Kick-off: adjustable centre-mount kickstand

Makers of mid-price city and touring bicycles want a single-leg side stand that clamps behind the bottom bracket and fits many frames, so that they stock one item. We plan 200,000 a year. Cost matters, but buyers will see and handle this stand, so it is a middle-range product, not the cheapest.

**Fit**
- It clamps across both chainstays: 14 to 22 mm high, centres 36 to 52 mm apart, with 40 mm free along the bicycle at stay level.
- The mounting bolt is M10 x 1.5 with a 14 mm hexagon, to suit customers' drivers and spares.
- The stays' undersides are 245 to 275 mm above the ground. The rider sets the length by hand, without tools, and the bicycle then leans 3 to 7 degrees onto the stand.

**Use**
- The foot meets the ground at least 125 mm out from the bicycle's centreline.
- Up, the leg lies along the left stay, within 10 degrees of level. It stays up under 5 g road shocks.
- Folding takes 10 to 30 N at the foot. Releasing the length lock takes 10 to 30 N from a thumb.
- The foot must not pull off by accident.

**Loads and life**
- The bicycle weighs 18 kg. The stand takes 180 N upward anywhere on the sole, at any length, without lasting bend.
- The length lock holds 300 N pushed along the leg.
- 20,000 folds, outdoors in rain and road salt, -20 to 60 °C.
- No more than 380 g with mounting hardware.

We are a medium-sized bicycle-parts maker with machining, press, moulding and assembly shops. Suppliers in reach do forging, casting, tube work, extrusion, welding, cold heading, springs, heat treatment, plating and painting.

## Design

**Where the foot has to go**

The foot must land 125 mm out when parked, yet lie close to the stay when folded. With a pivot square across the bicycle, the leg keeps its sideways reach through the whole swing, so the folded foot would still stick out 125 mm, where the rider's heel passes. I tip the pivot axis 26 degrees, rising outboard, so the leg swings outward as it comes down. The leg's axis then meets the sole about 155 mm out when parked and 68 mm out when folded, with the toe's tip at about 100 mm.

The leg also steps outward by two bends, 21 degrees out and 15.5 back. A straight leg of the same drop would stand some 32 mm further in.

Parked, the leg leans 20 degrees ahead of the pivot, so the bicycle's weight pushes it against its stop. Folded, it has turned 105 degrees and its lower part lies about 2 degrees from level. The sole is tilted and rolled to lie flat when the bicycle leans about 5 degrees.

The worst load is 180 N at the toe with the foot fully out. That point is 213 mm outboard of the bolt and 100 mm ahead of it, so the clamp sees 180 x 0.213 = 38 Nm sideways and 18 Nm fore and aft.

**Holding two stays with one bolt**

Two bolts would resist twist better, but they would crowd the 40 mm of free length and double the fitting work. One M10 between the stays is enough. At 6 kN, with the stays at their closest (18 mm from the bolt), it resists 6 x 18 = 108 Nm before a stay lifts. More tension is not needed, and would load thin stays harder.

The lower flange carries two grids of teeth 0.5 mm high, to bite the paint and stop the stand turning. The bolt is 54 mm long. On 22 mm stays, head to flange takes 22 + 0.5 + 12.1 + 2.2 = 36.8 mm, which leaves 12.4 mm of full thread engaged. Its 7.5 mm pilot finds a hole that the fitter cannot see. A spring washer keeps some tension as the paint settles.

The top plate is a slice of solid 6061-T6 extrusion, 69 x 28 x 12.5 mm. A hollow one with 2.2 mm walls would save 21 g, but at 6 kN those walls would reach their yield or just pass it. On the solid plate, 3 kN from each stay, 26 mm from the bolt, makes at most 78 Nm. Beside the bolt hole, a section 17.5 mm wide and 12.1 high takes that at about 183 MPa, and yield is about 240. The housing below, with flange, threaded boss, pocket and pivot cheeks, is one A380 die casting. At this volume that beats welding several pieces, and it hides the spring.

**Snapping both ways**

An outside tension spring is the cheap way to hold a leg in two positions. At 440 N on a 14.2 mm coil of 2.8 mm wire, its hook would see 32 x 440 x 7.1 / (π x 2.8³) = 1,450 MPa in bending at every fold, out in the spray. A compression spring has no hooks. Its wire sees about 725 MPa in shear before the curvature correction, and it fits inside the housing.

The leg's cast head carries a 4 mm dowel, 8.5 mm from the pivot. A flat steel guide rides on the dowel and holds the spring in line. A headed cap with a ball end rocks in a cup in the pocket's roof. The spring is 26.8 mm long parked, 22.0 at centre and 25.2 folded, from 32 free. At about 44 N/mm that gives 230, 440 and 297 N. The arm is 7.2 mm when folded, so 297 x 7.2 = 2.1 Nm holds the leg up. I estimate the moment of the leg's own weight at 0.2 Nm.

Parked, a nose on the head bears up on a ledge in the housing. The ground load turns the leg with 16 Nm, and the spring adds 2 Nm. On a 13.4 mm arm that is about 1.35 kN, or about 27 MPa over some 50 mm². Folded, the head's rear face lands on the rear wall's lip, which I thicken to about 5 mm.

The pivot pin is a shoulder rivet. Its tail is set against the inner cheek alone, so riveting cannot pinch the leg.

**The leg, and how its length locks**

A solid 16 mm bar would add 78 mm² x 218 mm of aluminium, about 46 g, and take the stand past 380 g. I use 16 mm 6061 tube with a 3 mm wall, bent soft and then aged. It slips into the head with retaining compound and a 4 mm cross pin. The pin hole is the weak section: with the toe loaded and the foot out, 31 Nm sideways and 15 Nm fore and aft give about 155 MPa, even if the socket relieves nothing. Yield is about 240. The top notch sees about 105 MPa.

For the lock, a friction clamp would need 300 / 0.15 = 2 kN of squeeze, too much for a thumb lever. A 6 mm spring button in holes at 8 mm pitch would leave 2 mm between holes. A lever tooth 1.2 mm thick needs notches only 1.5 mm wide, and leaves 6.5 mm.

There are seven notches, so 48 mm of travel. One notch changes the height by 6.4 mm and the lean by a little over 2 degrees, which lets every frame in the range settle near 5 degrees. Tooth and notches slant 20 degrees, square to the line from the lever's rivet, so load along the leg does not lift the lever. Tooth shear is 300 / (5 x 1.2) = 50 MPa. The tube's wall is 1.5 mm thick under the flat, so the notch bears 300 / (5 x 1.5) = 40 MPa.

The foot is one PA6-GF30 moulding: sleeve, lever shroud and studded shoe. Narrow ribs in its drafted bore guide the tube with 0.1 mm of play, and a key on the tube's flat keeps the toe outboard. 47 mm of overlap remains at full length. A grooved pin from behind runs in a closed groove in the leg and stops the foot 0.5 mm past the last notch.

**Making and assembling it**

Both castings need draft, and their bores are machined afterwards. The plate is sawn, trimmed, drilled and spot faced. Bolt, rivets and cap are cold headed; guide, spring seat and lever come from strip; both springs are wound to order. Washer, dowel and grooved pins are bought.

Leg and head are bonded and pinned first. Then come guide, dowel, seat, spring and cap, all greased. A fixture presses this strut into the housing until the pivot holes line up, and the pivot pin is set. The foot slides on and gets its stop pin, then lever spring, lever and rivet. Plate, washer and bolt go on last.

**Check against the brief**

- Stays 14 to 22 mm high, centres 36 to 52 mm: met in size. The grids reach from 14.8 to 30.5 mm each side of the bolt. At 6 kN the solid top plate stays below its yield, by calculation. The flange does not: with the stays at their widest, 3 kN on a 14.5 mm arm puts 43.5 Nm on it where it leaves the boss, away from the pivot. The lower edge of its 4 mm rib then sees about 240 MPa, and the alloy's yield is 160. A rib 6 mm thick, and as deep as the boss where they meet, would see about 115 MPa and add about 1 g.
- 40 mm free length: met; the flange takes 33 mm at its widest.
- M10 x 1.5, 14 mm hexagon: met.
- Stay height 245 to 275 mm, lean 3 to 7 degrees: met. At 5 degrees of lean the stand covers about 240 to 280 mm.
- Length set without tools: met.
- Foot 125 mm out: met; the innermost studs stand at 147 mm at the shortest setting.
- Folded within 10 degrees of level: met.
- 5 g shocks: met by calculation, at about 10 times the leg's weight.
- Folding force 10 to 30 N: missed at every length by the spring alone. Its peak of 2.16 Nm is 9.3 N at the shortest setting and only about 8 N fully out. Friction adds to that, but I have not worked out how much. A stiffer spring would hit the housing harder. Fully out, 10 N needs 10 x 0.28 = 2.8 Nm, so a new spring and a stronger rear wall; I ask the buyer whether about 8 N will do instead.
- Thumb force 10 to 30 N: about 10 N, at the lower edge; to be tested.
- Foot cannot pull off: met in size, by the stop pin, which reaches 1.4 mm into its groove. Whether the plastic still grips the pin after heat and wet is to be tested.
- 180 N on the sole: met by calculation in the leg. The edges of the head's holes will bed in slightly. I have not worked out how far that tilts the leg, nor the plastic sleeve and shoe; both must be done before release, and tested.
- 300 N on the lock: missed between notches, where nothing holds the foot until the tooth seats. Once seated, tooth and notch meet it by calculation. The plastic sill under the tooth is first loaded on its edge; to be tested.
- 20,000 folds: to be tested. This is the weakest point. The spring releases 1.2 J on the way up and 1.6 J on the way down. I estimate about 150 MPa in the housing at the upper stop, close to the alloy's yield of 160. That blow has to be worked out properly before release, and the rear wall thickened if it comes out higher. So has the main spring's fatigue: with the curvature correction its wire sees about 950 MPa.
- Rain, salt, -20 to 60 °C: to be tested. The pocket is unsealed, greased, and drains downward.
- 380 g: met, at 361 g.
- Cost: not costed.

One thing I accept: off the bicycle the plate hangs loose on its bolt.

Between notches nothing holds the foot, so a bicycle set down there drops, and can fall over if the tooth skips the next notch. The lever spring must be strong enough to seat the tooth there with 18 kg coming down; its force has to be worked out and tested, and takes up some of the room below 30 N at the thumb. The model that follows has neither this stronger lever spring, nor the stronger flange rib, nor the main spring and rear wall that 10 N of folding force would take. The lever spring, the rib, the folding force and the calculations still open above must be settled before it is released.

design.py (build123d, millimetres) builds the pieces and their assembly, and ends with product, the parts list, where each made piece names the folder of its shop programs. Its other words: bodies: what moves as one, the first standing still; joins: how the copies of a body hold; joints: a tree, each at 0 in the pose drawn; after: joints that move first; holds_by: the pair that keeps a setting, or hand, or load; lifted: off the floor for this move; stops: copies that meet at the end of a range; loops: pins that close a linkage; springs: their two ends; order: each copy with the way it comes from, and how far; show: about six seconds of the product at work; stands: false if it is held, hung or bolted down; mounted: what a wall, door or bench holds; set: formed after fitting; comes_out: pulls right out; part_of: the larger machine; carries: the load of its use; yearly: how many are made in a year; spec: the ratings, loads, sizes and flows of such a product. Part 1 of 2:

FILE: design.py
"""Centre-mount bicycle kickstand with an over-centre spring and a lever-locked sliding foot."""
from math import acos, asin, atan2, cos, degrees, hypot, radians, sin, sqrt, tan

from build123d import *


DRAFT = 1

# Clamp bolt, M10 x 1.5, and its spring washer, DIN 127 B10
THREAD, PITCH = 10, 1.5
BOLT_LENGTH, THREAD_END, PILOT_START, PILOT_D = 54, 50.5, 51.3, 7.5
HEX_AF, HEX_HEIGHT, HEX_CHAMFER, HEX_TURN = 14, 7, 0.9, 45
BEARING_D, BEARING_HEIGHT = 13.4, 0.6
WASHER_BORE, WASHER_D, WASHER_T = 10.2, 18.1, 2.2
WASHER_SLIT = 1

# Top plate
PLATE_LENGTH, PLATE_DEPTH, PLATE_HEIGHT, PLATE_END = 69, 28, 12.5, 6.5
PLATE_HOLE = 10.5
SPOT_D, SPOT_DEPTH = 18.5, 0.4  # a flat seat for the washer in the arched top
PLATE_GAP = 7.5  # off the bicycle; it opens for chainstays up to 22 high

# Housing: the origin is on the bolt's axis, in the top of the flange
FLANGE_HALF, FLANGE_BOW, FLANGE_T, FLANGE_LAND = 31, 0.8, 5.5, 2.5
FLANGE_NARROW, FLANGE_WIDE = 11.5, 16.5  # half depths at the two ends
PAD_FROM, PAD_PITCH, PAD_COLUMNS, PAD_ROWS, PAD_HEIGHT, PAD_GAP = 14.5, 4, 4, (5, 7), 0.5, 0.3
BOSS_REACH, BOSS_DEPTH, BOSS_BOTTOM, BOSS_CORNER, THREAD_MOUTH = 11.5, 17, -17.5, 7, 12.5
RIB, RIB_T = [(-28, -4), (-25.5, -9.5), (-10, -13.8), (-10, -4)], 4
PIVOT_X, PIVOT_Z, SLANT = 32.8, -41, 26
BODY_WIDTH, BODY_EDGE = 24.5, 1.2
BODY_FRONT = [(-13, 52), (-15.7, 12.6), (-20.3, 5.5), (-18, -8.2)]  # y, and height above the pivot
BODY_REAR = [(21.5, 8), (12, 52)]  # the rear wall thickens toward its lip, which stops the leg as it snaps up
CHEEK_R, DOME_HEIGHT, DOME_TOP = 16.5, 17.4, 16.8
POCKET_WIDTH, POCKET_CORNER, ROOF_T = 20.7, 0.8, 2.5  # width at the pivot
POCKET_FRONT, POCKET_REAR, POCKET_TOP = -10.2, 11.4, 41.5
PARK_LAND, STOW_LAND = 11, 15.2  # where the stops begin, from the pivot
NOSE_ROOM, POCKET_LIP = 0.4, -9.4
FLUTE_Y, FLUTE_R, FLUTE_KNEE, FLUTE_TOP = -4.7, 9, 15, 28  # room in the front wall for the stowed spring
SEAT_Y, SEAT_HEIGHT = 2.5, 38.3  # the centre of the cup that the spring cap rocks in
PIP_D, PIP_CLEAR, CUP_PLAY = 9, 1.5, 0.05  # the boss round that cup

# Pivot, greased
LEAN = 20
SWING = 105
PIVOT_D, PIVOT_TAIL_D, PIVOT_PLAY = 8, 7, 0.08
PIVOT_HEAD_D, PIVOT_HEAD_H, PIVOT_HEAD_RIM, PIVOT_SET_D, PIVOT_SET_H = 11, 2.2, 0.5, 8.6, 1.5

# Leg head: the origin is on the pivot, the leg points to -z
HEAD_WIDTH, HEAD_DEPTH, HEAD_LENGTH, HEAD_EDGE = 20, 21, 33, 0.8
HUB_R, NECK, LOBE_R, CRANK, CRANK_ANGLE = 7.5, 8, 4.2, 8.5, 42
NOSE_R, NOSE_BASE, NOSE_BREAK = 15.8, 12, 0.5  # the parking stop, which bears up on a ledge in the housing
SLOT_WIDTH, SLOT_FLOOR = 2, -3.4
SOCKET_D, SOCKET_DEPTH, SOCKET_LEAD = 16.1, 26.5, 0.4  # the leg slips in, is pinned, and is bonded with retaining compound
PIN_D, LEG_PIN_AT, LEG_PIN_HOLE = 4, 27, 4.3  # the leg pin grips the tube and passes freely through the casting
GUIDE_PIN_LENGTH = 18  # ISO 2338 dowel, a push fit that the cheeks shut in
LEG_PIN_LENGTH = 20  # ISO 8740 grooved pin; its three crests, 4.25 across, are left off

# Spring strut: guide, seat, main spring and cap, all greased
GUIDE_T, GUIDE_WIDTH, GUIDE_EYE_R, GUIDE_HOLE, GUIDE_SEAT, GUIDE_SHOULDER = 1.5, 16.4, 4, 4.2, 5.2, 1.6
STEM_WIDTH, STEM_SHOULDER, TONGUE_WIDTH, STEM_LENGTH = 10.8, 17.5, 4.8, 29
SEAT_T, SEAT_SLOT = 1.2, (1.9, 11.6)
SPRING_D, SPRING_WIRE, SPRING_COILS, SPRING_FREE = 17, 2.8, 5, 32
BALL_R, CAP_D, CAP_T, CAP_RIM, CAP_PILOT, CAP_SHANK_D, CAP_LENGTH, CAP_BORE = 3.5, 16, 1.5, 0.9, 2.5, 8, 11.5, 5.2

# Leg
LEG_D, BEND_R, BEND_OUT, BEND_BACK = 16, 32, 21, 15.5
LEG_TOP = 27  # straight, so that the first bend begins clear of the socket
LEG_MIDDLE, LEG_SHOWN = 29, 47  # straights between the bends, and down to the foot
LEG_WALL, LEG_LEAD, LEG_FLAT, FLAT_END = 3, 0.5, 6.5, -1.5
NOTCHES, NOTCH_PITCH, NOTCH_WIDTH, NOTCH_LENGTH, NOTCH_FLOOR = 7, 8, 1.5, 6.5, 2.3
GROOVE_WIDTH, GROOVE_FLOOR = 5, 6.4  # the closed groove for the stop pin, which ends the pull just past the last notch

# Foot: the origin is in the mouth of the sleeve, the toe points to +x
SLEEVE_TOP_R, SLEEVE_R, SLEEVE_FOOT_R, SLEEVE_CHAMFER = 11, 12.3, 12.8, 3.5
BORE_DEPTH, BORE_RELIEF, BORE_FLAT, BORE_DRAFT, DRAIN_D, FOOT_WALL = 95, 0.3, 7.3, 0.5, 4, 3
GUIDE_RIBS, GUIDE_PLAY, KEY_RIB_Y, KEY_WIDTH = (0, 55, 120, 240, 305), 0.1, 4, 11
RIB_CREST, RIB_SLOPE = (2, 0.8), 50  # the crest's width at the floor and at the mouth
STOP_Z, STOP_PIN_LENGTH, STOP_PIN_TIP = -40, 6, 6.6  # DIN 1473 grooved pin, driven in flush from behind
SOLE_DROP, SOLE_ANGLE, SOLE_R, SOLE_SAG = 105.6, 28, 500, 0.7
SOLE_ROLL = 18  # takes out the leg's forward lean, so that the parked sole lies level
SHOE_TOE, SHOE_MIDDLE, SHOE_HALF_WIDTH, TOE_TAPER, INSTEP_R = 39, 13.5, 12.6, 22, 1.5
SHOE_RIDGE = [(-11, 12.3), (15, 10.6), (44, 1.2)]  # along and above the sole
SHOE_FALL = (9, 1.8)  # from the ridge to the front and the rear edge
CELL_SIDE, CELL_RIBS, CELL_RIB_T = [(-10.2, 3.7), (-4.5, 10), (13, 10), (21, 8.5), (29.8, 3.4)], (4, 13, 21), 1.6
STUD_D, STUD_HEIGHT, STUD_PITCH, STUD_FIRST, STUD_COUNT, STUD_INSET = 1.4, 1.2, 4.2, -7.5, 11, 1.2
MARK_D, SHOE_MARK, SLEEVE_MARK = 4.2, (14.3, -11.9, -1.8), (0, -12, -5.8)  # the ejectors' round marks
SHROUD_WIDTH, SHROUD_TAPER, SHROUD_R, SHROUD_TOP, SHROUD_KNEE = 24.2, 7, 5.6, (-9.8, -1), (-19.9, -32.3)
CHANNEL_WIDTH, CHANNEL_FLOOR = 14.6, -9.1
SHELF_Y, SHELF_END, SHELF_SLOPE = -4.3, -38.5, 18
WINDOW_WIDTH, WINDOW_PLAY, SILL_SLOPE = 10.4, 0.2, 13

# Length lock
RIVET_X, RIVET_Z, RIVET_D, RIVET_HOLE = -12.5, -26, 3, 3.1
RIVET_HEAD_D, RIVET_HEAD_H, RIVET_HOLLOW, RIVET_SEAT_D, RIVET_GRIP = 5, 0.9, 2, 6.4, 19.6
LEVER_T, LEVER_WIDTH, LEVER_BEND_R, LEVER_BACK, LEVER_ANGLE, LEVER_TAIL = 1.2, 14, 1.2, 4.8, 16, 11
TAIL_CORNER = 3
LEVER_HOLE = 3.4  # the lever floats on its rivet, so that the tooth bears on the window's sill or lintel
LEVER_HEEL, LEVER_TOE, LEVER_EAR, LEVER_LIFT = 5, 15, 3.2, 11
TOOTH_WIDTH, TOOTH_RADIUS, TOOTH_TIP = 5, 20.2, 1  # from the rivet
TOOTH_SLANT = 20  # tooth and notches stand square to the line from the rivet, so that neither push nor pull lifts the lever
WIRE_D, WIRE_FOOT_LEG, WIRE_Y = 1, 11.5, -5.1
COIL_R, COIL_TURNS, COIL_PITCH, WIRE_LEVER_LEG, WIRE_PRELOAD = 2.3, 6, 1.2, 8, 56

FLANGE_HEIGHT = 226.7  # above the ground


def polar(r, angle):
    """A point r away, so many degrees from the second axis toward the first."""
    return Vector(r * sin(radians(angle)), r * cos(radians(angle)))


def turned(point, angle):
    return Vector(*point).rotate(Axis.Z, angle)


# Places that follow from the sizes
PIVOT = Pos(PIVOT_X, 0, PIVOT_Z) * Rot(0, -SLANT, 0)
SEAT = Vector(SEAT_Y, SEAT_HEIGHT)
PARKED_PIN = polar(CRANK, CRANK_ANGLE + LEAN)
STRUT = SEAT - PARKED_PIN
PARKED_TILT = degrees(atan2(STRUT.X, STRUT.Y))  # of the guide
SPRING_FITTED = STRUT.length - GUIDE_SEAT - SEAT_T - CAP_T
OUT_RUN, BACK_RUN = (BEND_R * tan(radians(angle / 2)) for angle in (BEND_OUT, BEND_BACK))
PIVOT_UNDER = DOME_TOP + 0.05
SOCKET_FLOOR = SOCKET_DEPTH - HEAD_LENGTH
FOOT_IN_HEAD = (Pos(0, 0, SOCKET_FLOOR - LEG_TOP - OUT_RUN) * Rot(0, -BEND_OUT, 0) * Pos(0, 0, -OUT_RUN - LEG_MIDDLE - BACK_RUN)
                * Rot(0, BEND_BACK, 0) * Pos(0, 0, -BACK_RUN - LEG_SHOWN))
HEAD_IN_FOOT = FOOT_IN_HEAD.inverse()
SOLE = Plane(Pos(0, 0, -SOLE_DROP) * Rot(0, SOLE_ANGLE, 0))
FLOOR_GAP = CHANNEL_FLOOR - RIVET_X
PAWL_WIDTH = LEVER_WIDTH - 2 * (LEVER_BEND_R + LEVER_T)
LEVER_IN_FOOT = Pos(RIVET_X, 0, RIVET_Z) * Rot(0, LEVER_ANGLE, 0)
TOOTH_IN_FOOT = Pos(RIVET_X, 0, RIVET_Z) * Rot(0, TOOTH_SLANT, 0) * Pos(0, 0, TOOTH_RADIUS)  # its underside
TOOTH_SHOULDER = -((TOOTH_IN_FOOT * Pos(0, 0, LEVER_T)).position.X + LEG_FLAT) / cos(radians(TOOTH_SLANT))
WASHER_SEAT = PLATE_HEIGHT - SPOT_DEPTH
CLAMP_SHUT, CLAMP_OFF = (360 * lift / PITCH for lift in (PAD_HEIGHT - PLATE_GAP, BOLT_LENGTH - PLATE_GAP - WASHER_SEAT))
TRAVEL = (NOTCHES - 1) * NOTCH_PITCH


def bolt_head():
    """The head's profile before its flats are trimmed."""
    rim, face = HEX_AF / sqrt(3) + 0.2, BEARING_D / 2
    return [(face, 0), (face, BEARING_HEIGHT), (rim, BEARING_HEIGHT), (rim, HEX_HEIGHT - HEX_CHAMFER), (face, HEX_HEIGHT), (0, HEX_HEIGHT)]


def make_clamp_bolt():
    with BuildPart() as bolt:
        with BuildSketch(Plane.XZ):
            Polygon((0, -BOLT_LENGTH), (PILOT_D / 2, -BOLT_LENGTH), (PILOT_D / 2, -PILOT_START), (THREAD / 2, -THREAD_END), (THREAD / 2, 0),
                    *bolt_head(), align=None)
        revolve(axis=Axis.Z)
        with BuildSketch(Plane.XY.offset(HEX_HEIGHT)):
            RegularPolygon(HEX_AF / 2, 6, major_radius=False)
        extrude(amount=-HEX_HEIGHT - BOLT_LENGTH, mode=Mode.INTERSECT)
    return bolt.part


def make_spring_washer():
    # Drawn flat, as when the bolt is tight
    with BuildPart() as washer:
        with BuildSketch():
            Circle(WASHER_D / 2)
            Circle(WASHER_BORE / 2, mode=Mode.SUBTRACT)
        extrude(amount=WASHER_T)
        fillet(washer.edges().filter_by(GeomType.CIRCLE).group_by(SortBy.RADIUS)[-1], 0.5)
        Box(WASHER_SLIT, WASHER_D, 3 * WASHER_T, align=(Align.CENTER, Align.MIN, Align.CENTER), mode=Mode.SUBTRACT)
    return washer.part


def plate_section():
    half, rise = PLATE_LENGTH / 2, PLATE_HEIGHT - PLATE_END
    arch = (half**2 + rise**2) / (2 * rise)
    with BuildSketch() as section:
        Trapezoid(PLATE_LENGTH, PLATE_HEIGHT, 86, align=(Align.CENTER, Align.MIN))
        with Locations((0, PLATE_HEIGHT - arch)):
            Circle(arch, mode=Mode.INTERSECT)
        fillet(section.vertices().group_by(Axis.Y)[1], 2)
        fillet(section.vertices().group_by(Axis.Y)[0], 0.6)
    return section.sketch


def make_top_plate():
    with BuildPart() as plate:
        with BuildSketch(Plane.XZ):
            add(plate_section())
        extrude(amount=PLATE_DEPTH / 2, both=True)
        with Locations((0, 0, PLATE_HEIGHT)):
            CounterBoreHole(PLATE_HOLE / 2, SPOT_D / 2, SPOT_DEPTH)
    return plate.part


def housing_pocket(reach=25):
    # The room between the cheeks, with the spring cap's cup and both stops, which slope like the head's drafted faces
    stow = lambda s: turned((HEAD_DEPTH / 2, -s), SWING - LEAN)
    ledge = (-NOSE_R - NOSE_ROOM, 0)
    with BuildPart() as pocket:
        with BuildSketch(Plane.YZ) as side:
            Polygon((-24, -reach), (24, -reach), stow(STOW_LAND + 8), stow(STOW_LAND), (POCKET_REAR, POCKET_TOP), (POCKET_FRONT, POCKET_TOP),
                    (-PARK_LAND, 0), ledge, (ledge[0] + POCKET_LIP * tan(radians(DRAFT)), POCKET_LIP), (-23, POCKET_LIP), align=None)
            fillet([side.vertices().sort_by_distance(corner)[0] for corner in (ledge, stow(STOW_LAND))], POCKET_CORNER + 0.3)
        extrude(amount=BODY_WIDTH / 2, both=True, taper=DRAFT)
        with BuildSketch(Plane.XZ.offset(-30)):
            with Locations((0, -reach)):
                Trapezoid(POCKET_WIDTH + 2 * reach * tan(radians(DRAFT)), reach + 50, 90 - DRAFT, align=(Align.CENTER, Align.MIN))
        extrude(amount=60, mode=Mode.INTERSECT)
        fillet(pocket.edges().filter_by(lambda e: abs(e.center().X) > POCKET_WIDTH / 2 - 1 and abs(e.center().Y) < 21 and -9 < e.center().Z), POCKET_CORNER)
        with BuildSketch(Plane.XZ.offset(-FLUTE_Y)):
            Polygon((0, -1), (FLUTE_R, -1), (FLUTE_R - 0.3, FLUTE_KNEE), (FLUTE_R / 2, FLUTE_TOP), (0, FLUTE_TOP), align=None)
        revolve(axis=Axis((0, FLUTE_Y, 0), (0, 0, 1)))
        with Locations((0, SEAT_Y, SEAT_HEIGHT + PIP_CLEAR)):
            Cone(PIP_D / 2, PIP_D / 2 + 1, BALL_R, align=(Align.CENTER, Align.CENTER, Align.MIN), mode=Mode.SUBTRACT)
        split(bisect_by=Plane(PIVOT.inverse() * Pos(0, 0, -ROOF_T)), keep=Keep.BOTTOM)
        with Locations((0, SEAT_Y, SEAT_HEIGHT - CUP_PLAY)):
            Sphere(BALL_R + CUP_PLAY)
    return PIVOT * pocket.part


def housing_body():
    """The slanted body and its domed cheeks, about the pivot."""
    with BuildPart() as body:
        with BuildSketch(Plane.YZ) as side:
            Polygon(*BODY_FRONT, (0, -10), *BODY_REAR, align=None)
            for corner, radius in zip(BODY_FRONT[1:], (5, 7, 2)):
                fillet(side.vertices().sort_by_distance(corner)[0], radius)
        extrude(amount=BODY_WIDTH, both=True)
        with BuildSketch(Plane.XZ):
            Rectangle(BODY_WIDTH, 120)
        extrude(amount=25, both=True, taper=DRAFT, mode=Mode.INTERSECT)
        flanks = body.edges().filter_by(lambda e: abs(e.center().X) > BODY_WIDTH / 2 - 1 and abs(e.center().Y) > 10 and e.center().Z < 50)
        fillet(flanks.filter_by(lambda e: (e.center().Y < 0 and e.center().Z > -8.6) or e.center().Z > 20), BODY_EDGE)
        with BuildSketch() as cheek:
            with BuildLine():
                Polyline((DOME_HEIGHT, 0), (0, 0), (0, CHEEK_R), (BODY_WIDTH / 2 - 0.1, CHEEK_R))
                TangentArc((DOME_HEIGHT, 0), (BODY_WIDTH / 2 - 0.1, CHEEK_R), tangent=(0, 1))
            make_face()
            fillet(cheek.vertices().group_by(Axis.Y)[-1].sort_by(Axis.X)[-1], 1)
            mirror(about=Plane.YZ)
        revolve(axis=Axis.X)
        # flats for the pivot pin's head and tail
        with BuildSketch(Plane.XZ):
            Rectangle(2 * DOME_TOP, 120)
        extrude(amount=25, both=True, taper=DRAFT, mode=Mode.INTERSECT)
    return body.part


def housing_casting():
    half_depth = lambda x: (FLANGE_NARROW + FLANGE_WIDE) / 2 + x * (FLANGE_WIDE - FLANGE_NARROW) / (2 * FLANGE_HALF)
    tip = FLANGE_HALF + FLANGE_BOW
    with BuildPart() as housing:
        # flange
        with BuildSketch() as plan:
            Polygon((-tip, 0), (-FLANGE_HALF, -FLANGE_NARROW), (FLANGE_HALF, -FLANGE_WIDE), (tip, 0), (FLANGE_HALF, FLANGE_WIDE), (-FLANGE_HALF, FLANGE_NARROW), align=None)
            fillet(plan.vertices().filter_by(lambda v: abs(v.Y) > 1), 1)
        extrude(amount=-FLANGE_T - 1)
        with BuildSketch(Plane.XZ):
            Polygon((-tip - 1, 2), (-tip - 1, 1 - FLANGE_LAND), (FLANGE_T - FLANGE_LAND - tip, -FLANGE_T), (tip - FLANGE_T + FLANGE_LAND, -FLANGE_T),
                    (tip + 1, 1 - FLANGE_LAND), (tip + 1, 2), align=None)
        extrude(amount=20, both=True, taper=DRAFT, mode=Mode.INTERSECT)
        # grip grids
        with BuildSketch():
            for side, rows in zip((-1, 1), PAD_ROWS):
                for column in range(PAD_COLUMNS):
                    x0, x1 = sorted(side * (PAD_FROM + column * PAD_PITCH + x) for x in (PAD_GAP, PAD_PITCH))
                    for row in range(rows):
                        y = lambda x, edge: (half_depth(x) - PAD_GAP) * (2 * (row + edge) / rows - 1) + PAD_GAP * (0.5 - edge)
                        Polygon((x0, y(x0, 0)), (x1, y(x1, 0)), (x1, y(x1, 1)), (x0, y(x0, 1)), align=None)
        extrude(amount=PAD_HEIGHT, taper=30)
        # bolt boss and rib
        with BuildPart() as boss:
            with BuildSketch(Plane.XZ):
                Polygon((-BOSS_REACH, -2), (-BOSS_REACH, BOSS_BOTTOM), (PIVOT_X - 15, BOSS_BOTTOM), (PIVOT_X - 15, -2), align=None)
            extrude(amount=BOSS_DEPTH / 2, both=True, taper=DRAFT)
            fillet(boss.edges().filter_by(Axis.Z).filter_by(lambda e: e.center().X < 0 and abs(e.center().Y) > 1), BOSS_CORNER)
            fillet(boss.edges().filter_by(lambda e: e.center().Z < BOSS_BOTTOM + 0.5 and e.center().X < 10 and abs(e.center().Y) > 0.1), 1.5)
        with BuildSketch(Plane.XZ):
            Polygon(*RIB, align=None)
        extrude(amount=RIB_T / 2, both=True, taper=5)
        # body
        add((PIVOT * housing_body()).split(Plane.XY.offset(-2), Keep.BOTTOM))
        fillet(housing.edges(Select.NEW).filter_by(lambda e: e.center().Z < -FLANGE_T - 1), 1)
        add(housing_pocket(), mode=Mode.SUBTRACT)
    return housing.part


def make_housing():
    with BuildPart() as housing:
        add(housing_casting())
        CounterSinkHole(THREAD / 2, THREAD_MOUTH / 2, depth=1 - BOSS_BOTTOM, counter_sink_angle=90)
        for diameter, way in ((PIVOT_D, 1), (PIVOT_TAIL_D, -1)):
            with BuildSketch(Plane(PIVOT * Rot(0, 90, 0))):
                Circle(diameter / 2)
            extrude(amount=way * (DOME_TOP + 1), mode=Mode.SUBTRACT)
    return housing.part


def pivot_shank(end):
    # The pin's profile from its tail to under its head
    shank, tail = (PIVOT_D - PIVOT_PLAY) / 2, (PIVOT_TAIL_D - PIVOT_PLAY) / 2
    shoulder = (PIVOT_PLAY - POCKET_WIDTH) / 2 + 0.02
    return [(0, end), (tail, end), (tail, shoulder), (shank, shoulder), (shank, PIVOT_UNDER), (PIVOT_HEAD_D / 2, PIVOT_UNDER)]


def pivot_dome():
    return Edge.make_tangent_arc((0, PIVOT_UNDER + PIVOT_HEAD_H), (1, 0), (PIVOT_HEAD_D / 2, PIVOT_UNDER + PIVOT_HEAD_RIM))


def make_pivot_pin():
    """A shoulder rivet: it is set against the inner cheek alone, and cannot pinch the leg."""
    dome, rim = pivot_dome(), PIVOT_SET_D / 2
    with BuildPart() as pin:
        with BuildSketch(Plane.XZ):
            with BuildLine():
                Polyline(dome @ 0, *pivot_shank(-DOME_TOP), dome @ 1)
                add(dome)
            make_face()
            with Locations((0, -DOME_TOP)):
                Polygon((0, 0), (0, -PIVOT_SET_H), (rim - PIVOT_SET_H / 2, -PIVOT_SET_H), (rim, -PIVOT_SET_H / 2), (rim, 0), align=None)
        revolve(axis=Axis.Z)
    return pin.part

def head_slot(reach=18):
    # The slot for the spring guide
    with BuildPart() as slot:
        with BuildSketch(Plane.XZ):
            with Locations((0, SLOT_FLOOR)):
                Trapezoid(SLOT_WIDTH + 2 * reach * tan(radians(DRAFT)), reach, 90 + DRAFT, align=(Align.CENTER, Align.MIN))
        extrude(amount=HEAD_DEPTH / 2 + 2, both=True)
    return slot.part

def head_casting():
    pin, spread, half = polar(CRANK, CRANK_ANGLE), degrees(acos((HUB_R - LOBE_R) / CRANK)), HEAD_DEPTH / 2
    front, rear = CRANK_ANGLE - spread, CRANK_ANGLE + spread
    throat, nose, waist = polar(HUB_R, -90 - LEAN), polar(NOSE_R, -90 - LEAN), polar(HUB_R, rear)
    with BuildPart() as head:
        with BuildSketch(Plane.YZ) as side:
            with BuildLine():
                Polyline(throat, nose, (-half, -NOSE_BASE), (-half, -HEAD_LENGTH), (half, -HEAD_LENGTH), (half, -NECK), waist, pin + polar(LOBE_R, rear))
                ThreePointArc(pin + polar(LOBE_R, rear), pin + polar(LOBE_R, CRANK_ANGLE), pin + polar(LOBE_R, front))
                Line(pin + polar(LOBE_R, front), polar(HUB_R, front))
                ThreePointArc(polar(HUB_R, front), polar(HUB_R, -60), throat)
            make_face()
            fillet([side.vertices().sort_by_distance(corner)[0] for corner in (throat, waist)], 3)
        extrude(amount=HEAD_WIDTH / 2, both=True, taper=DRAFT)
        fillet([edge for face in head.faces().filter_by(Axis.X) for edge in face.edges()], HEAD_EDGE)
        # the nose's tip is broken, to clear the ledge's inside corner
        with BuildSketch(Plane.YZ):
            with Locations(nose):
                RegularPolygon(NOSE_BREAK, 4, rotation=LEAN)
        extrude(amount=HEAD_WIDTH, both=True, taper=-DRAFT, mode=Mode.SUBTRACT)
        add(head_slot(), mode=Mode.SUBTRACT)
    return head.part


def make_leg_head():
    with BuildPart() as head:
        add(head_casting())
        with Locations(Pos(0, 0, -HEAD_LENGTH) * Rot(180, 0, 0)):
            CounterSinkHole(SOCKET_D / 2, SOCKET_D / 2 + SOCKET_LEAD, SOCKET_DEPTH, 90)
        with BuildSketch(Plane.YZ):
            Circle(PIVOT_D / 2)
            with Locations(polar(CRANK, CRANK_ANGLE)):
                Circle(PIN_D / 2)
            with Locations((0, -LEG_PIN_AT)):
                Circle(LEG_PIN_HOLE / 2)
        extrude(amount=HEAD_WIDTH, both=True, mode=Mode.SUBTRACT)
    return head.part


def make_pin(length):
    with BuildPart() as pin:
        Cylinder(PIN_D / 2, length, align=(Align.CENTER, Align.CENTER, Align.MIN))
        chamfer(pin.edges().filter_by(GeomType.CIRCLE), 0.4)
    return pin.part


def make_spring_guide():
    # Its eye rides on the guide pin, its shoulders carry the spring's seat, its tongue slides in the cap
    wing, stem, tongue = Vector(GUIDE_WIDTH / 2, GUIDE_SEAT - GUIDE_SHOULDER), STEM_WIDTH / 2, TONGUE_WIDTH / 2
    facing = 180 - CRANK_ANGLE - LEAN + PARKED_TILT  # where the eye faces the pivot pin when the leg is parked
    touch = polar(GUIDE_EYE_R, facing)
    with BuildPart() as guide:
        with BuildSketch() as outline:
            with BuildLine():
                # the flank is hollow, so that it comes no nearer to the pivot pin than the eye does
                TangentArc(touch, wing, tangent=polar(1, facing - 90))
                Polyline(wing, (wing.X, GUIDE_SEAT), (stem, GUIDE_SEAT), (stem, STEM_SHOULDER - 3), (tongue, STEM_SHOULDER), (tongue, STEM_LENGTH))
                mirror(about=Plane.YZ)
                Line((tongue, STEM_LENGTH), (-tongue, STEM_LENGTH))
                ThreePointArc(touch, (0, -GUIDE_EYE_R), (-touch.X, touch.Y))
            make_face()
            fillet(outline.vertices().filter_by(lambda v: v.Y > GUIDE_SEAT + 1), 1.5)
            fillet(outline.vertices().filter_by(lambda v: 0 < v.Y < GUIDE_SEAT + 1), 0.4)
            Circle(GUIDE_HOLE / 2, mode=Mode.SUBTRACT)
        extrude(amount=GUIDE_T)
    return guide.part


def make_spring_seat():
    # A slotted washer on the guide's shoulders
    with BuildPart() as seat:
        with BuildSketch():
            Circle(SPRING_D / 2)
            RectangleRounded(*SEAT_SLOT, 0.4, mode=Mode.SUBTRACT)
        extrude(amount=SEAT_T)
    return seat.part


def cap_body():
    # The cap's profile from the floor of its bore to the foot of its ball
    bore, shank, pilot = CAP_BORE / 2, CAP_SHANK_D / 2, STEM_WIDTH / 2
    return [(0, 0), (bore, 0), (bore, -CAP_LENGTH), (shank, -CAP_LENGTH), (shank, -CAP_T - 2 * CAP_PILOT), (pilot, -CAP_T - CAP_PILOT), (pilot, -CAP_T),
            (CAP_D / 2, -CAP_T), (CAP_D / 2, CAP_RIM - CAP_T), (PIP_D / 2, 0), (BALL_R, 0)]


def make_spring_cap():
    # Its flange and pilot seat the spring, its ball rocks in the housing's cup
    with BuildPart() as cap:
        with BuildSketch(Plane.XZ):
            with BuildLine():
                Polyline((0, BALL_R), *cap_body())
                CenterArc((0, 0), BALL_R, 0, 90)
            make_face()
        revolve(axis=Axis.Z)
    return cap.part


def make_main_spring():
    # Closed and ground ends, drawn at its fitted length
    with BuildPart() as spring:
        with BuildSketch():
            Circle(SPRING_D / 2)
            Circle(SPRING_D / 2 - SPRING_WIRE, mode=Mode.SUBTRACT)
        extrude(amount=SPRING_FITTED)
    return spring.part


def make_leg():
    """In the foot's coordinates, with the foot at its shortest."""
    with BuildPart() as leg:
        with BuildLine(Plane.XZ) as path:
            lower = Line((0, -BORE_DEPTH), (0, LEG_SHOWN))
            back = JernArc(lower @ 1, lower % 1, BEND_R, BEND_BACK)
            middle = PolarLine(back @ 1, LEG_MIDDLE, direction=back % 1)
            out = JernArc(middle @ 1, middle % 1, BEND_R, -BEND_OUT)
            PolarLine(out @ 1, LEG_TOP, direction=out % 1)
        with BuildSketch(Plane.XY.offset(-BORE_DEPTH)):
            Circle(LEG_D / 2)
            Circle(LEG_D / 2 - LEG_WALL, mode=Mode.SUBTRACT)
        sweep(path=path.wire())
        chamfer([face.outer_wire().edge() for face in leg.faces().filter_by(GeomType.PLANE)], LEG_LEAD)
        # keying flat, notches and stop groove
        with Locations((-LEG_FLAT, 0, FLAT_END)):
            Box(LEG_D, LEG_D, 2 * BORE_DEPTH, align=(Align.MAX, Align.CENTER, Align.MAX), mode=Mode.SUBTRACT)
        for k in range(NOTCHES):
            with BuildSketch(Plane(Pos(0, 0, -k * NOTCH_PITCH) * TOOTH_IN_FOOT * Pos(NOTCH_FLOOR, 0, LEVER_T / 2) * Plane.YZ.location)):
                SlotOverall(NOTCH_LENGTH, NOTCH_WIDTH)
        extrude(amount=-LEG_D / 2, mode=Mode.SUBTRACT)
        with BuildSketch(Plane.XZ.offset(-GROOVE_FLOOR)):
            with Locations((0, STOP_Z - TRAVEL / 2)):
                SlotCenterToCenter(TRAVEL, GROOVE_WIDTH, rotation=90)
        extrude(amount=-LEG_WALL, mode=Mode.SUBTRACT)
        with Locations(HEAD_IN_FOOT * Pos(0, 0, -LEG_PIN_AT)):
            Cylinder(PIN_D / 2, HEAD_WIDTH, rotation=(0, 90, 0), mode=Mode.SUBTRACT)
    return leg.part


def shoe_half_width(share):
    """The shoe's plan, from the sleeve's axis (0) to the toe (1)."""
    return SHOE_HALF_WIDTH * sqrt(1 - share**3)


def shoe_crown(wall=0):
    """All that lies under the shoe's arched top, or a wall's thickness below it."""
    reach = 1.3 * SHOE_HALF_WIDTH
    front, rear = (fall * (reach / (SHOE_HALF_WIDTH - wall / 2)) ** 2 for fall in SHOE_FALL)
    with BuildPart() as crown:
        for x, z in SHOE_RIDGE:
            with BuildSketch(Plane.YZ.offset(x)):
                with BuildLine():
                    top = z - wall
                    arch = Spline((-reach, top - front), (0, top), (reach, top - rear), tangents=((reach, 2 * front), (reach, 0), (reach, -2 * rear)))
                    Polyline(arch @ 0, (-reach, -30), (reach, -30), arch @ 1)
                make_face()
        loft()
    return SOLE * crown.part


def shoe():
    """It grows out of the sleeve's flanks and narrows to a round toe."""
    with BuildPart() as part:
        for z in (-8, 16):
            heel, toe = -z * tan(radians(SOLE_ANGLE)), SHOE_TOE - z * tan(radians(TOE_TAPER))
            side = [(heel + share * (toe - heel), shoe_half_width(share)) for share in (0, 0.3, 0.55, 0.75, 0.9, 0.975)]
            with BuildSketch(SOLE.offset(z)):
                with BuildLine():
                    rim = Spline(*side, (toe, 0), *[(x, -y) for x, y in reversed(side)], tangents=((1, 0), (-1, 0)))
                    Line(rim @ 1, rim @ 0)
                make_face()
        loft()
        add(shoe_crown(), mode=Mode.INTERSECT)
    return part.part


def sole_rocker():
    """All that lies above the curved sole."""
    with BuildPart() as rocker:
        with Locations(SOLE * Rot(SOLE_ROLL, 0, 0) * Pos(SHOE_MIDDLE, 0, SOLE_R - SOLE_SAG)):
            Cylinder(SOLE_R, 120, rotation=(90, 0, 0))
    return rocker.part


def stud_places():
    sole, places = sole_rocker(), []
    for k in range(STUD_COUNT):
        x = STUD_FIRST + k * STUD_PITCH
        y = shoe_half_width(x / (SHOE_TOE - STUD_INSET)) if x > 0 else sqrt(SHOE_HALF_WIDTH**2 - (x * cos(radians(SOLE_ANGLE))) ** 2)
        for side in (-1, 1):
            under = SOLE.from_local_coords((x, side * (y - STUD_INSET), 0)) - Vector(0, 0, 10)
            places.append(sole.find_intersection_points(Axis(under, (0, 0, 1)))[0][0])
    return places


def sole_cells():
    # The cored cells under the shoe, with cross ribs between them
    with BuildPart() as cells:
        with BuildSketch(Plane.XY.offset(-SOLE_DROP - 20)) as plan:
            Polygon(*[(x, -y) for x, y in CELL_SIDE], *reversed(CELL_SIDE), align=None)
            with Locations([(x, 0) for x in CELL_RIBS]):
                Rectangle(CELL_RIB_T, 2 * SHOE_HALF_WIDTH, mode=Mode.SUBTRACT)
            fillet(plan.vertices(), 1.5)
        extrude(amount=SOLE_DROP + 20 - BORE_DEPTH - FOOT_WALL, taper=DRAFT)
        add(shoe_crown(FOOT_WALL), mode=Mode.INTERSECT)
    return cells.part


def tooth_height(x, above=0):
    """The height, at x, of the tooth's underside or of a plane so far above it."""
    place = (TOOTH_IN_FOOT * Pos(0, 0, above)).position
    return place.Z + (place.X - x) * tan(radians(TOOTH_SLANT))


def foot_sill():
    # The sloping top of the key, on which the tooth bears
    return Plane(Pos(-LEG_FLAT - GUIDE_PLAY, 0, tooth_height(-LEG_FLAT - GUIDE_PLAY)) * Rot(0, SILL_SLOPE, 0))


def guide_rib():
    # Its flanks are drafted; its narrow crest is not, and so guides the leg closely at every length
    with BuildPart() as rib:
        for z, crest in zip((-BORE_DEPTH, 0), RIB_CREST):
            with BuildSketch(Plane.XY.offset(z)):
                Trapezoid(crest + 4 / tan(radians(RIB_SLOPE)), 2, RIB_SLOPE, rotation=90, align=(Align.CENTER, Align.MAX))
        loft()
    return rib.part


def foot_bore(above=0):
    # The ribbed bore, its key and its drain hole
    floor = Plane.XY.offset(-BORE_DEPTH)
    with BuildPart() as bore:
        with BuildSketch(floor):
            Circle(LEG_D / 2 + BORE_RELIEF)
            split(bisect_by=Plane.YZ.offset(-BORE_FLAT))
        extrude(amount=BORE_DEPTH + above, taper=-BORE_DRAFT)
        with Locations([Rot(0, 0, angle) * Pos(LEG_D / 2 + GUIDE_PLAY, 0) for angle in GUIDE_RIBS]):
            add(guide_rib(), mode=Mode.SUBTRACT)
        with BuildPart(mode=Mode.SUBTRACT):
            with BuildSketch(floor):
                with Locations((-LEG_FLAT - 2 * GUIDE_PLAY, 0)):
                    Rectangle(4, KEY_WIDTH, align=(Align.MAX, Align.CENTER))
            extrude(amount=BORE_DEPTH, taper=BORE_DRAFT / 2)
            with Locations([Pos(-LEG_FLAT - GUIDE_PLAY, side * KEY_RIB_Y) * Rot(0, 0, 180) for side in (-1, 1)]):
                add(guide_rib())
            split(bisect_by=foot_sill(), keep=Keep.BOTTOM)
        with Locations((0, 0, -BORE_DEPTH)):
            Cone(DRAIN_D / 2 - 0.1, DRAIN_D / 2, FOOT_WALL, align=(Align.CENTER, Align.CENTER, Align.MAX))
    return bore.part


def foot_channel(reach=12):
    # The lever's channel, and the tooth's window in its floor; the ring at the mouth is their lintel
    inside = -BORE_FLAT - BORE_DEPTH * tan(radians(BORE_DRAFT))
    sill = foot_sill().origin.Z + (foot_sill().origin.X - inside) * tan(radians(SILL_SLOPE))
    with BuildPart() as channel:
        with BuildSketch(Plane.YZ.offset(CHANNEL_FLOOR)):
            with Locations((0, SHROUD_KNEE[1] - 0.3)):
                Rectangle(CHANNEL_WIDTH, 2 - SHROUD_KNEE[1], align=(Align.CENTER, Align.MIN))
        extrude(amount=-reach, taper=-DRAFT)
        with BuildSketch(Plane.YZ.offset(CHANNEL_FLOOR)):
            with Locations((0, sill)):
                Rectangle(WINDOW_WIDTH, -sill, align=(Align.CENTER, Align.MIN))
        extrude(amount=2, taper=DRAFT)
        split(bisect_by=Plane(Pos(inside, 0, tooth_height(inside, LEVER_T + WINDOW_PLAY)) * Rot(0, TOOTH_SLANT + DRAFT, 0)), keep=Keep.BOTTOM)
    return channel.part


def make_foot():
    with BuildPart() as foot:
        # sleeve and shoe
        with BuildSketch(Plane.XZ):
            Polygon((0, 0), (-SLEEVE_TOP_R, 0), (-SLEEVE_R, -SLEEVE_CHAMFER), (-SLEEVE_FOOT_R, -SOLE_DROP - 12), (0, -SOLE_DROP - 12), align=None)
        revolve(axis=Axis.Z)
        add(shoe())
        add(sole_rocker(), mode=Mode.INTERSECT)  # the sole's edge is left square
        fillet(min(foot.edges(), key=lambda e: (e.center() - Vector(SLEEVE_FOOT_R, 0, -BORE_DEPTH)).length), INSTEP_R)
        add(sole_cells(), mode=Mode.SUBTRACT)
        # studs round the rim of the sole
        with Locations(stud_places()):
            Cone(STUD_D / 2 - 0.3, STUD_D / 2 + 0.2, 2 * STUD_HEIGHT)
        # shroud
        with BuildPart():
            with BuildSketch(Plane.XZ) as shroud:
                Polygon((0, -SLEEVE_CHAMFER - 0.5), SHROUD_TOP, SHROUD_KNEE, (0, SHROUD_KNEE[1]), align=None)
                fillet(shroud.vertices().sort_by_distance(SHROUD_KNEE)[0], SHROUD_R)
                fillet(shroud.vertices().sort_by_distance(SHROUD_TOP)[0], 2)
            extrude(amount=SHROUD_WIDTH / 2, both=True, taper=DRAFT)
            with BuildSketch(Plane.XY.offset(1)):
                Trapezoid(SHROUD_WIDTH, 25, 90 - SHROUD_TAPER, rotation=90, align=(Align.CENTER, Align.MIN))
            extrude(amount=SHROUD_KNEE[1] - 2, mode=Mode.INTERSECT)
        add(foot_channel(), mode=Mode.SUBTRACT)
        add(foot_bore(), mode=Mode.SUBTRACT)
        # ejector marks
        with BuildSketch(*[Plane(mark, z_dir=(0, -1, 0)) for mark in (SOLE.from_local_coords(SHOE_MARK), SLEEVE_MARK)]):
            Circle(MARK_D / 2)
        extrude(amount=1, taper=-10, mode=Mode.SUBTRACT)
        # shelf for the spring's leg
        for y in (SHELF_Y, -SLEEVE_R):
            with BuildSketch(Plane.XZ.offset(-y)):
                grow = (SHELF_Y - y) * tan(radians(DRAFT))
                with Locations((CHANNEL_FLOOR + (WIRE_Y - y) * tan(radians(SHELF_SLOPE)), SHELF_END - grow)):
                    Rectangle(8, SHROUD_KNEE[1] - SHELF_END + 2 * grow, align=(Align.MAX, Align.MIN))
        loft(mode=Mode.SUBTRACT)
        # hole for the stop pin
        with BuildSketch(Plane((0, 0, STOP_Z), z_dir=(0, 1, 0))):
            Circle(PIN_D / 2)
        extrude(amount=SLEEVE_FOOT_R, mode=Mode.SUBTRACT)
        # rivet holes, with a seat at each end
        for side in (-1, 1):
            with BuildSketch(Plane((RIVET_X, side * RIVET_GRIP / 2, RIVET_Z), z_dir=(0, side, 0))):
                Circle(RIVET_SEAT_D / 2)
            extrude(amount=2, taper=-10, mode=Mode.SUBTRACT)
        with Locations((RIVET_X, 0, RIVET_Z)):
            Cylinder(RIVET_HOLE / 2, SHROUD_WIDTH, rotation=(90, 0, 0), mode=Mode.SUBTRACT)
    return foot.part


def lever_point(x, z):
    """A point given from the rivet along the foot's axes, in the lever's own."""
    return turned((x, z), LEVER_ANGLE)


def lever_ear():
    # The free edge of the lever's side walls, whose heel stops it open
    return [turned((FLOOR_GAP, -LEVER_HEEL), LEVER_ANGLE - LEVER_LIFT), lever_point(LEVER_EAR, 0), lever_point(LEVER_EAR - 0.3, LEVER_TOE)]


def lever_tooth():
    # The inside corner and the tip of the pawl
    tip = turned((TOOTH_TIP, TOOTH_RADIUS), LEVER_ANGLE - TOOTH_SLANT)
    return Vector(-LEVER_BACK, tip.Y + (tip.X + LEVER_BACK) * tan(radians(TOOTH_SLANT - LEVER_ANGLE))), tip


def make_lock_lever():
    """The origin is on the rivet; the back lies along z, with the tail toward -z."""
    back, half, outer = -LEVER_BACK - LEVER_T, LEVER_WIDTH / 2, LEVER_BEND_R + LEVER_T
    (heel, middle, toe), (knee, tip) = lever_ear(), lever_tooth()
    with BuildPart() as lever:
        # back and tooth
        with BuildSketch(Plane.XZ) as side:
            over = knee + Vector(-LEVER_T, LEVER_T * tan(radians(45 + (TOOTH_SLANT - LEVER_ANGLE) / 2)))
            Polygon((back, -LEVER_TAIL), (-LEVER_BACK, -LEVER_TAIL), knee, tip, tip + polar(LEVER_T, TOOTH_SLANT - LEVER_ANGLE), over, align=None)
            fillet(side.vertices().sort_by_distance(knee)[0], LEVER_BEND_R)
            fillet(side.vertices().sort_by_distance(over)[0], outer)
        extrude(amount=half, both=True)
        with BuildSketch(Plane.YZ) as plan:
            with Locations((0, -LEVER_TAIL)):
                Rectangle(PAWL_WIDTH, LEVER_TAIL + tip.Y + 2, align=(Align.CENTER, Align.MIN))
            fillet(plan.vertices().group_by(Axis.Y)[0], TAIL_CORNER)
        extrude(amount=10, both=True, mode=Mode.INTERSECT)
        # the shoulders beside the tooth bear on the leg's flat
        with BuildSketch(Plane(LEVER_IN_FOOT.inverse() * TOOTH_IN_FOOT * Pos(TOOTH_SHOULDER, 0, 0))):
            with Locations([(0, side * (TOOTH_WIDTH + PAWL_WIDTH) / 2) for side in (-1, 1)]):
                RectangleRounded(5, PAWL_WIDTH, 0.3, align=(Align.MIN, Align.CENTER))
        extrude(amount=2 * LEVER_T, both=True, mode=Mode.SUBTRACT)
        # side walls
        with BuildPart():
            with BuildSketch(Plane.XY.offset(heel.Y)):
                with Locations((back, 0)):
                    RectangleRounded(20, LEVER_WIDTH, outer, align=(Align.MIN, Align.CENTER))
                offset(amount=-LEVER_T, mode=Mode.SUBTRACT)
            extrude(amount=toe.Y - heel.Y)
            with BuildSketch(Plane.XZ):
                Polygon((back, heel.Y), heel, middle, toe, (back, toe.Y), align=None)
                Circle(LEVER_HOLE / 2, mode=Mode.SUBTRACT)
            extrude(amount=half, both=True, mode=Mode.INTERSECT)
    return lever.part


def spring_legs():
    """How far each leg of the lever spring is splayed from the foot's axis, so that its tip bears."""
    splay = lambda length, gap: degrees(asin((gap - WIRE_D / 2) / hypot(length, COIL_R)) - atan2(COIL_R, length))
    return splay(WIRE_FOOT_LEG, FLOOR_GAP), LEVER_ANGLE + splay(WIRE_LEVER_LEG, LEVER_BACK)


def make_lever_spring():
    """Coiled about z; the first leg lies on the foot, the second under the lever's tail."""
    turns = COIL_TURNS + (180 - sum(spring_legs())) / 360
    with BuildPart() as spring:
        with BuildLine() as path:
            coil = Helix(COIL_PITCH, COIL_PITCH * turns, COIL_R, lefthand=True)
            for end, sense, length in ((0, -1, WIRE_FOOT_LEG), (1, 1, WIRE_LEVER_LEG)):
                out = sense * Vector((coil % end).X, (coil % end).Y).normalized()
                Spline(coil @ end, coil @ end + out, tangents=(sense * (coil % end), out))
                Line(coil @ end + out, coil @ end + out * length)
        with BuildSketch(Plane(path.wire() @ 0, z_dir=path.wire() % 0)):
            Circle(WIRE_D / 2)
        sweep(path=path.wire())
    return spring.part


def make_lever_rivet():
    """Semi-tubular; its hollow end is rolled over."""
    half, shank = RIVET_GRIP / 2, RIVET_D / 2
    with BuildPart() as rivet:
        with BuildSketch(Plane.XZ) as profile:
            Polygon((0, -half - RIVET_HEAD_H), (RIVET_HEAD_D / 2, -half - RIVET_HEAD_H), (RIVET_HEAD_D / 2, -half), (shank, -half), (shank, half), (RIVET_HEAD_D / 2, half),
                    (RIVET_HEAD_D / 2, half + 0.6), (RIVET_HOLLOW / 2, half + 0.6), (RIVET_HOLLOW / 2, half - 1), (0, half - 1), align=None)
            fillet(profile.vertices().filter_by(lambda v: v.X > 0 and abs(v.Y) > half + 0.1), 0.45)
        revolve(axis=Axis.Z)
    return rivet.part


HOUSING = Pos(0, 0, FLANGE_HEIGHT)
PLATE = HOUSING * Pos(0, 0, PLATE_GAP)
BOLT = PLATE * Pos(0, 0, WASHER_SEAT + WASHER_T)
AXLE = HOUSING * PIVOT
HEAD = AXLE * Rot(-LEAN, 0, 0)
CRANK_PIN = HEAD * Rot(-CRANK_ANGLE, 0, 0) * Pos(0, 0, CRANK) * Rot(CRANK_ANGLE, 0, 0)
GUIDE = CRANK_PIN * Rot(LEAN - PARKED_TILT, 0, 0)
SPRING = GUIDE * Pos(0, 0, GUIDE_SEAT + SEAT_T)
CAP = GUIDE * Pos(0, 0, STRUT.length)

FOOT = HEAD * FOOT_IN_HEAD
RIVET = FOOT * Pos(RIVET_X, 0, RIVET_Z)
ACROSS = Rot(0, 90, 0)

if __name__ == "__main__":
    assembly = Compound(children=[
        HOUSING * make_housing(),  # Housing-1
        PLATE * make_top_plate(),  # Top plate-1
        BOLT * Pos(0, 0, -WASHER_T) * make_spring_washer(),  # Spring washer-1
        BOLT * Rot(0, 0, HEX_TURN) * make_clamp_bolt(),  # Clamp bolt-1
        AXLE * ACROSS * make_pivot_pin(),  # Pivot pin-1
        HEAD * make_leg_head(),  # Leg head-1
        CRANK_PIN * ACROSS * Pos(0, 0, -GUIDE_PIN_LENGTH / 2) * make_pin(GUIDE_PIN_LENGTH),  # Guide pin-1
        GUIDE * Plane.YZ.location * Pos(0, 0, -GUIDE_T / 2) * make_spring_guide(),  # Spring guide-1
        GUIDE * Pos(0, 0, GUIDE_SEAT) * make_spring_seat(),  # Spring seat-1
        SPRING * make_main_spring(),  # Main spring-1
        CAP * make_spring_cap(),  # Spring cap-1
        FOOT * make_leg(),  # Leg-1
        HEAD * Pos(0, 0, -LEG_PIN_AT) * ACROSS * Pos(0, 0, -LEG_PIN_LENGTH / 2) * make_pin(LEG_PIN_LENGTH),  # Leg pin-1
        FOOT * make_foot(),  # Foot-1
        FOOT * Pos(0, STOP_PIN_TIP, STOP_Z) * Rot(-90, 0, 0) * make_pin(STOP_PIN_LENGTH),  # Stop pin-1
        FOOT * LEVER_IN_FOOT * make_lock_lever(),  # Lock lever-1
        RIVET * Rot(0, -spring_legs()[0], 0) * Pos(0, WIRE_Y, 0) * Rot(-90, 0, 0) * make_lever_spring(),  # Lever spring-1
        RIVET * Rot(90, 0, 0) * make_lever_rivet(),  # Lever rivet-1
    ])


def at(place, x=0, y=0, z=0):
    return list((place * Pos(x, y, z)).position)


def way(place, x, y, z):
    return list((place * Pos(x, y, z)).position - place.position)


product = {
    "name": "Adjustable bicycle kickstand",
    "yearly": 200000,
    "part_of": "bicycle",
    "stands": False,
    "mounted": ["Housing-1"],
    "pieces": {
        "Housing": {"folder": "housing", "material": "aluminium A380", "finish": "cast aluminium",
                    "threads": [{"male": False, "d": THREAD, "pitch": PITCH, "from": [0, 0, 0], "to": [0, 0, BOSS_BOTTOM]}]},
        "Top plate": {"folder": "top_plate", "material": "aluminium 6061-T6", "finish": "anodised aluminium"},
        "Clamp bolt": {"folder": "clamp_bolt", "material": "bolt steel 23MnB4", "finish": "zinc steel",
                       "threads": [{"male": True, "d": THREAD, "pitch": PITCH, "from": [0, 0, -2 * PITCH], "to": [0, 0, -THREAD_END]}]},
        "Spring washer": {"bought": "spring lock washer DIN 127 B10", "material": "spring steel", "finish": "zinc steel"},
        "Pivot pin": {"folder": "pivot_pin", "material": "cold-heading steel C10C", "finish": "zinc steel", "set": True},
        "Leg head": {"folder": "leg_head", "material": "aluminium A380", "finish": "black paint"},
        "Guide pin": {"bought": f"ISO2338 {PIN_D}x{GUIDE_PIN_LENGTH}"},
        "Leg pin": {"bought": f"grooved pin ISO 8740 {PIN_D} x {LEG_PIN_LENGTH}", "material": "free-cutting steel 11SMnPb30", "finish": "black zinc flake"},
        "Spring guide": {"folder": "spring_guide", "material": "steel C45", "finish": "zinc steel"},
        "Spring seat": {"folder": "spring_seat", "material": "steel C45", "finish": "zinc steel"},
        "Spring cap": {"folder": "spring_cap", "material": "cold-heading steel C10C", "finish": "zinc steel"},
        "Main spring": {"folder": "main_spring", "material": "spring steel", "finish": "blackened steel"},
        "Leg": {"folder": "leg", "material": "aluminium 6061-T6", "finish": "polished aluminium"},
        "Foot": {"folder": "foot", "material": "PA6-GF30", "finish": "black plastic"},
        "Stop pin": {"bought": f"grooved pin DIN 1473 {PIN_D} x {STOP_PIN_LENGTH}", "material": "free-cutting steel 11SMnPb30", "finish": "black zinc flake"},
        # the lever's strip is S355MC, the cold-forming grade
        "Lock lever": {"folder": "lock_lever", "material": "structural steel S355", "finish": "zinc steel"},
        "Lever spring": {"folder": "lever_spring", "material": "stainless spring steel 301", "finish": "stainless steel"},
        "Lever rivet": {"folder": "lever_rivet", "material": "cold-heading steel C10C", "finish": "zinc steel", "set": True},
    },
    "bodies": {
        "frame": ["Housing-1", "Pivot pin-1"],
        "bolt": ["Clamp bolt-1"],
        "plate": ["Top plate-1"],
        "washer": ["Spring washer-1"],
        "leg": ["Leg head-1", "Guide pin-1", "Leg-1", "Leg pin-1"],
        "guide": ["Spring guide-1", "Spring seat-1"],
        "cap": ["Spring cap-1"],
        "foot": ["Foot-1", "Stop pin-1", "Lever rivet-1", "Lever spring-1"],
        "lever": ["Lock lever-1"],
    },
    "joins": [["Leg-1", "Leg head-1", "glue"], ["Pivot pin-1", "Housing-1", "stake"], ["Lever rivet-1", "Foot-1", "stake"],
              ["Leg pin-1", "Leg-1", "press"], ["Stop pin-1", "Foot-1", "press"]],
